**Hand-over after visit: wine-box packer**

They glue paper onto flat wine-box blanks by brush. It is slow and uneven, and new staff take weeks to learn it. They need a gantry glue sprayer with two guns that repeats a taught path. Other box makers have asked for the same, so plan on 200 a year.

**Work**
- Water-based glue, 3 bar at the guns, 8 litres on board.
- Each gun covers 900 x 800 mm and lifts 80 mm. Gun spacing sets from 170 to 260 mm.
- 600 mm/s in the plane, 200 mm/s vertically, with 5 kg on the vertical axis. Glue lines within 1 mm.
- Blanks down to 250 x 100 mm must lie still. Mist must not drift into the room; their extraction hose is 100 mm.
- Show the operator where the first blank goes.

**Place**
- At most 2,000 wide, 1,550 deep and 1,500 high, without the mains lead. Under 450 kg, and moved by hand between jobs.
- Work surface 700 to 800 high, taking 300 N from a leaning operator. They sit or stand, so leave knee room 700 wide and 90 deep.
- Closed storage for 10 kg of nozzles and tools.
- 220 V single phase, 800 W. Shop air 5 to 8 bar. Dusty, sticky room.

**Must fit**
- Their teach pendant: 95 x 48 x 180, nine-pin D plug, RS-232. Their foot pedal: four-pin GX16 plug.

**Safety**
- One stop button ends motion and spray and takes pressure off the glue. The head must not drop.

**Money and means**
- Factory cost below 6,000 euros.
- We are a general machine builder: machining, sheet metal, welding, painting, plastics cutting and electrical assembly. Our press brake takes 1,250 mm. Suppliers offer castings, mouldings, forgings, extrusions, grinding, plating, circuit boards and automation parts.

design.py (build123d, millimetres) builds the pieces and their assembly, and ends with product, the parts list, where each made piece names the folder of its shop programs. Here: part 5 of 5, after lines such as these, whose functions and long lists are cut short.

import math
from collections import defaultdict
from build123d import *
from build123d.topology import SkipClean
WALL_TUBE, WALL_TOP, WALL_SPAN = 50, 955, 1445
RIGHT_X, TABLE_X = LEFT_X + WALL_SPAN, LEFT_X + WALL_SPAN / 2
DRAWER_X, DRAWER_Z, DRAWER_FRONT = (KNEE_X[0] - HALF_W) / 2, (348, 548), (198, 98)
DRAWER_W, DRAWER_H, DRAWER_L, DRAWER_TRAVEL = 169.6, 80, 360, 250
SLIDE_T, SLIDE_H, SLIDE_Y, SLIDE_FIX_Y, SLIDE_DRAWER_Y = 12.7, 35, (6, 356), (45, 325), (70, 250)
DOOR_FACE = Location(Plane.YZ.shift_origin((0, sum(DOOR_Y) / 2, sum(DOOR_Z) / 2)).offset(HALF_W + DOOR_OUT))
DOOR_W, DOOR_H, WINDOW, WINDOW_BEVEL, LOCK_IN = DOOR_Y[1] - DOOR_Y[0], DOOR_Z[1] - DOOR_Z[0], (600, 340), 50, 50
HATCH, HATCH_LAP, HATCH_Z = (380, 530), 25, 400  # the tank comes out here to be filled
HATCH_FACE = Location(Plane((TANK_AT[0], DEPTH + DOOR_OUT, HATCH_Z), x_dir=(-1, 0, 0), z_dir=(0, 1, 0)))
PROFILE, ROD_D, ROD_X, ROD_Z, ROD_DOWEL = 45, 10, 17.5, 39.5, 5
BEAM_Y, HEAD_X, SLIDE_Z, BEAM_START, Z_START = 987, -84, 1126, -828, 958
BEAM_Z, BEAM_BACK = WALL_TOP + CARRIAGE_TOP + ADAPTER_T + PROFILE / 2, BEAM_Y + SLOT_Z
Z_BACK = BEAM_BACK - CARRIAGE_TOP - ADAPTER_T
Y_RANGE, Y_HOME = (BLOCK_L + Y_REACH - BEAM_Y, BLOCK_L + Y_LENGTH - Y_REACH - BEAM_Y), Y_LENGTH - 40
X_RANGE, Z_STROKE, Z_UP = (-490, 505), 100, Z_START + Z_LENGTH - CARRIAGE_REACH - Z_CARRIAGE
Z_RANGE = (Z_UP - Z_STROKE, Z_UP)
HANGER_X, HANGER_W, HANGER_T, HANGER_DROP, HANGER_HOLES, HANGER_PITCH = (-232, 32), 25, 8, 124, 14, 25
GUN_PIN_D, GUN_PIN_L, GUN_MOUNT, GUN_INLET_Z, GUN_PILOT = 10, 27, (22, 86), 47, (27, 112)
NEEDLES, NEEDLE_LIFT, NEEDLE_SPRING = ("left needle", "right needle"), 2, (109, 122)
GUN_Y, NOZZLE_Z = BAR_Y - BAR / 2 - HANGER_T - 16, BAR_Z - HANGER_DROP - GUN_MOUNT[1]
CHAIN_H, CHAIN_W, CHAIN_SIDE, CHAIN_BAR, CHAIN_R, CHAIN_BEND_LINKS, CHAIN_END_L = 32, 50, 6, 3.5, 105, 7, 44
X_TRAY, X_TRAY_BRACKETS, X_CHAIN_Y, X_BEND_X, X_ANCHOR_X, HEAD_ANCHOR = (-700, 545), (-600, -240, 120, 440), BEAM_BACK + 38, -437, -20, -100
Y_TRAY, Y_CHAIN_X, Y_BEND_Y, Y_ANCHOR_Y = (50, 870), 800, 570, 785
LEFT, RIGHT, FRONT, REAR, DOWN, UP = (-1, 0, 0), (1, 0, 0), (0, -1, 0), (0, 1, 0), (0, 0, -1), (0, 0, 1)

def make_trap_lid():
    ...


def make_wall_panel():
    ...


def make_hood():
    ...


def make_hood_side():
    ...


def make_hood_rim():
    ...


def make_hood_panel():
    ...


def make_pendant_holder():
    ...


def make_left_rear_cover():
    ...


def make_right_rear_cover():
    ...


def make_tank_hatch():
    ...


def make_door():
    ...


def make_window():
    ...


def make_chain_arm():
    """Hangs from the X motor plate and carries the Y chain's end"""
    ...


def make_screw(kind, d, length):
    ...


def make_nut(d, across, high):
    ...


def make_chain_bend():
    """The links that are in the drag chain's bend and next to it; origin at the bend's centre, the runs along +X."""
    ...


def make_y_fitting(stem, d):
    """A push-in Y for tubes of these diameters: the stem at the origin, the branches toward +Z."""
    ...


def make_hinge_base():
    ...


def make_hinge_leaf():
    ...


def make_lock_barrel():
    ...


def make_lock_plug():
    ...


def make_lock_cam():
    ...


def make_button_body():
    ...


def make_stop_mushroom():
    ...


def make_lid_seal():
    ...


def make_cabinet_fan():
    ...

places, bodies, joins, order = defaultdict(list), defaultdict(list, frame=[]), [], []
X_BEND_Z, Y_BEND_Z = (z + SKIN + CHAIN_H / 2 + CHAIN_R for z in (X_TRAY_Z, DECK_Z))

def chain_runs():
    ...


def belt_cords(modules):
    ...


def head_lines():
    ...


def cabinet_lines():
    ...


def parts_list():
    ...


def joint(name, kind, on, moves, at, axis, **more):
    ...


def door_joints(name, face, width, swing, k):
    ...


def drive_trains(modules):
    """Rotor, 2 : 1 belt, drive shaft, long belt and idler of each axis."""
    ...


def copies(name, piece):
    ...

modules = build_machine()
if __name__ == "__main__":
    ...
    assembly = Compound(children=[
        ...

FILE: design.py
        *copies("Chain arm", make_chain_arm()),  # Chain arm
        *copies("Chain bend", make_chain_bend()),  # Chain bend
        *copies("Glue splitter", make_y_fitting(8, 8)),  # Glue splitter
        *copies("Wall panel", make_wall_panel()),  # Wall panel
        *copies("Hood", make_hood()),  # Hood
        *copies("Hood side", make_hood_side()),  # Hood side
        *copies("Hood rim", make_hood_rim()),  # Hood rim
        *copies("Nut M5", make_nut(5, 8, 4.7)),  # Nut M5
        *copies("Stop body", make_button_body()),  # Stop body
        *copies("Stop mushroom", make_stop_mushroom()),  # Stop mushroom
        *copies("Hood panel", make_hood_panel()),  # Hood panel
        *copies("Pendant holder", make_pendant_holder()),  # Pendant holder
        *copies("Door", make_door()),  # Door
        *copies("Window", make_window()),  # Window
        *copies("Lock barrel", make_lock_barrel()),  # Lock barrel
        *copies("Lock plug", make_lock_plug()),  # Lock plug
        *copies("Lock cam", make_lock_cam()),  # Lock cam
        *copies("Hinge leaf", make_hinge_leaf()),  # Hinge leaf
        *copies("Hinge base", make_hinge_base()),  # Hinge base
        *copies("Right rear cover", make_right_rear_cover()),  # Right rear cover
        *copies("Cabinet fan", make_cabinet_fan()),  # Cabinet fan
        *copies("Tank hatch", make_tank_hatch()),  # Tank hatch
        *copies("Left rear cover", make_left_rear_cover()),  # Left rear cover
        *copies("Lid seal", make_lid_seal()),  # Lid seal
        *copies("Trap lid", make_trap_lid()),  # Trap lid
        *copies("Button screw M3x6", make_screw("Button", 3, 6)),  # Button screw M3x6
        *copies("Button screw M3x8", make_screw("Button", 3, 8)),  # Button screw M3x8
        *copies("Button screw M4x12", make_screw("Button", 4, 12)),  # Button screw M4x12
        *copies("Button screw M4x6", make_screw("Button", 4, 6)),  # Button screw M4x6
        *copies("Button screw M4x8", make_screw("Button", 4, 8)),  # Button screw M4x8
        *copies("Button screw M5x12", make_screw("Button", 5, 12)),  # Button screw M5x12
        *copies("Button screw M5x14", make_screw("Button", 5, 14)),  # Button screw M5x14
        *copies("Button screw M5x16", make_screw("Button", 5, 16)),  # Button screw M5x16
        *copies("Button screw M5x20", make_screw("Button", 5, 20)),  # Button screw M5x20
        *copies("Button screw M5x25", make_screw("Button", 5, 25)),  # Button screw M5x25
        *copies("Button screw M5x8", make_screw("Button", 5, 8)),  # Button screw M5x8
        *copies("Cap screw M3x20", make_screw("Cap", 3, 20)),  # Cap screw M3x20
        *copies("Cap screw M3x35", make_screw("Cap", 3, 35)),  # Cap screw M3x35
        *copies("Cap screw M4x10", make_screw("Cap", 4, 10)),  # Cap screw M4x10
        *copies("Cap screw M4x12", make_screw("Cap", 4, 12)),  # Cap screw M4x12
        *copies("Cap screw M4x20", make_screw("Cap", 4, 20)),  # Cap screw M4x20
        *copies("Cap screw M4x30", make_screw("Cap", 4, 30)),  # Cap screw M4x30
        *copies("Cap screw M5x10", make_screw("Cap", 5, 10)),  # Cap screw M5x10
        *copies("Cap screw M5x12", make_screw("Cap", 5, 12)),  # Cap screw M5x12
        *copies("Cap screw M5x20", make_screw("Cap", 5, 20)),  # Cap screw M5x20
        *copies("Cap screw M5x25", make_screw("Cap", 5, 25)),  # Cap screw M5x25
        *copies("Cap screw M5x35", make_screw("Cap", 5, 35)),  # Cap screw M5x35
        *copies("Cap screw M5x55", make_screw("Cap", 5, 55)),  # Cap screw M5x55
        *copies("Cap screw M5x8", make_screw("Cap", 5, 8)),  # Cap screw M5x8
        *copies("Cap screw M6x10", make_screw("Cap", 6, 10)),  # Cap screw M6x10
        *copies("Set screw M4x12", make_screw("Set", 4, 12)),  # Set screw M4x12
        *copies("Set screw M4x5", make_screw("Set", 4, 5)),  # Set screw M4x5
    ])

    hinges, couples = drive_trains(modules)
    nozzles = [(x - GUN_MOUNT[0], GUN_Y, NOZZLE_Z) for x in HANGER_X]
    flows = [
        {"of": "water-based glue", "bar": 3, "in": [x + 55, y, z + GUN_INLET_Z + 20], "out": [x, y, z + 1], "open": {name: NEEDLE_LIFT}, "shut": {name: 0}}
        for name, (x, y, z) in zip(NEEDLES, nozzles)
    ]
    product = {
        "name": "Twin-gun gantry glue sprayer",
        "yearly": 200,
        "pieces": parts_list(),
        "bodies": bodies,
        "joins": joins,  # set screws and the screws on beam, head and slide also get medium threadlocker
        "joints": [
            joint("Y", "slide", "frame", "beam", (TABLE_X, BEAM_Y, WALL_TOP + ROD_Z), REAR, range=Y_RANGE),
            joint("X", "slide", "beam", "head", (HEAD_X, BEAM_BACK - ROD_Z, BEAM_Z), RIGHT, range=X_RANGE),
            # Z meets its lower buffer with the nozzles 6 above the table, when the guns hang in their lowest holes.
            joint("Z", "slide", "head", "slide", (HEAD_X, Z_BACK - ROD_Z, SLIDE_Z), UP, range=Z_RANGE),
            *hinges,
            # pilot air lifts a needle, and its spring presses it back on the seat
            *[joint(name, "slide", "slide", name, (x, y, z + 80), UP, range=[0, NEEDLE_LIFT], holds_by="load") for name, (x, y, z) in zip(NEEDLES, nozzles)],
            joint("Y chain", "slide", "frame", "Y chain", (Y_CHAIN_X, Y_BEND_Y + 60, Y_BEND_Z - CHAIN_R), REAR, range=[v / 2 for v in Y_RANGE], lifts_off=True),
            joint("X chain", "slide", "beam", "X chain", (X_BEND_X + 60, X_CHAIN_Y, X_BEND_Z - CHAIN_R), RIGHT, range=[v / 2 for v in X_RANGE], lifts_off=True),
            *[joint(name, "slide", "frame", name, (DRAWER_X, SLIDE_Y[1] - 50, z), FRONT, range=[0, DRAWER_TRAVEL]) for name, z in zip(("lower drawer", "upper drawer"), DRAWER_Z)],
            # door and hatch swing until they meet the cabinet
            *door_joints("door", DOOR_FACE, DOOR_W, 182, 1),
            *door_joints("hatch", HATCH_FACE, HATCH[0], 179, 2),
        ],
        "couples": couples + [{"follows": f"{axis} chain", "drive": axis, "ratio": 0.5, "cable": True} for axis in "YX"],
        # thrust = motor torque x 2 / 11.94 mm x 0.9; rated at full speed, peak from the holding torque
        "drives": [
            {"joint": "Y", "by": ["Y motor-1", "Y rotor-1"], "rated": 180, "peak": 450, "speed": 600},
            {"joint": "X", "by": ["X motor-1", "X rotor-1"], "rated": 135, "peak": 330, "speed": 600},
            {"joint": "Z", "by": ["Z motor-1", "Z rotor-1"], "rated": 120, "peak": 180, "speed": 200, "brake": True},
        ],
        "tools": [{"on": f"Gun body-{k}", "at": tip, "payload_kg": 2.5} for k, tip in enumerate(nozzles, 1)],  # 5 kg on the slide
        "springs": [{"copy": f"Needle spring-{k + 1}", "from": [NEEDLES[k], [x, y, z + NEEDLE_SPRING[0]]], "to": ["slide", [x, y, z + NEEDLE_SPRING[1]]]} for k, (x, y, z) in enumerate(nozzles)],
        # 220 V, 4 A: plug, cord (3 x 1.5 mm2), gland, isolator, C10 breaker, filter, terminals; from there the 24 V supply,
        #   the blower through its relay, and the 48 V supply through the contactor. Backplate, cabinet and door each have an earth stud.
        # 48 V, 7.3 A, motor supply: the X, Y and Z drivers (5.6 A peak). One 7 mm lead from each driver carries the motor's phases
        #   (4 x 0.75 mm2): Y through the deck and X through the Y chain, each with its encoder, and Z through both chains.
        # 24 V, 2.5 A, logic supply: board (J1), cabinet fan, X and Y home sensors (J5), pedal (J8), buttons, dump valve, relay and contactor coils.
        #   The grey 6 mm lead (8 x 0.25 mm2) joins J6 to the head's junction box: switched 24 V, both valves, brake, 24 V, Z home sensor,
        #   pointer (5 V) and ground. From the box a 3 mm lead runs to each valve, to the Z motor's brake, to the sensor and to the pointer.
        #   The middle green switch latches the blower's relay, and the red one (J10) the pointer.
        # The stop button's first contact drops the contactor and the dump valve, which vents the tank; the left green button pulls them in again.
        #   Its second contact, in series with one of the contactor's (J7), takes the 24 V from brake and valves, so Z is held and the needles shut.
        # The teach pendant (an RS-232 hand terminal, J9) and the start pedal (J8) are accessories that plug into the column's sockets
        "cables": head_lines() + cabinet_lines() + chain_runs() + belt_cords(modules),
        "order": order,
        "carries": [{"on": ["Table-1"], "newtons": 300}],
        "spec": {"grams": 380000, "volts": 220, "watts": 800, "flows": flows, "loads": [{"in": "Trap lid-1", "bar": 0.01}]},
        "show": [
            {"move": {"Y": -640, "X": -300, "Z": Z_UP}, "seconds": 1.4},
            {"move": {"Z": -32} | dict.fromkeys(NEEDLES, NEEDLE_LIFT), "seconds": 0.4},
            {"move": {"X": 330}, "seconds": 1.3},
            {"move": {"Y": -300}, "seconds": 0.8},
            {"move": {"X": -300}, "seconds": 1.3},
            {"move": {"Z": Z_UP} | dict.fromkeys(NEEDLES, 0), "seconds": 0.4},
            {"move": {"Y": 0, "X": 0, "Z": 0}, "seconds": 0.9},
        ],
    }
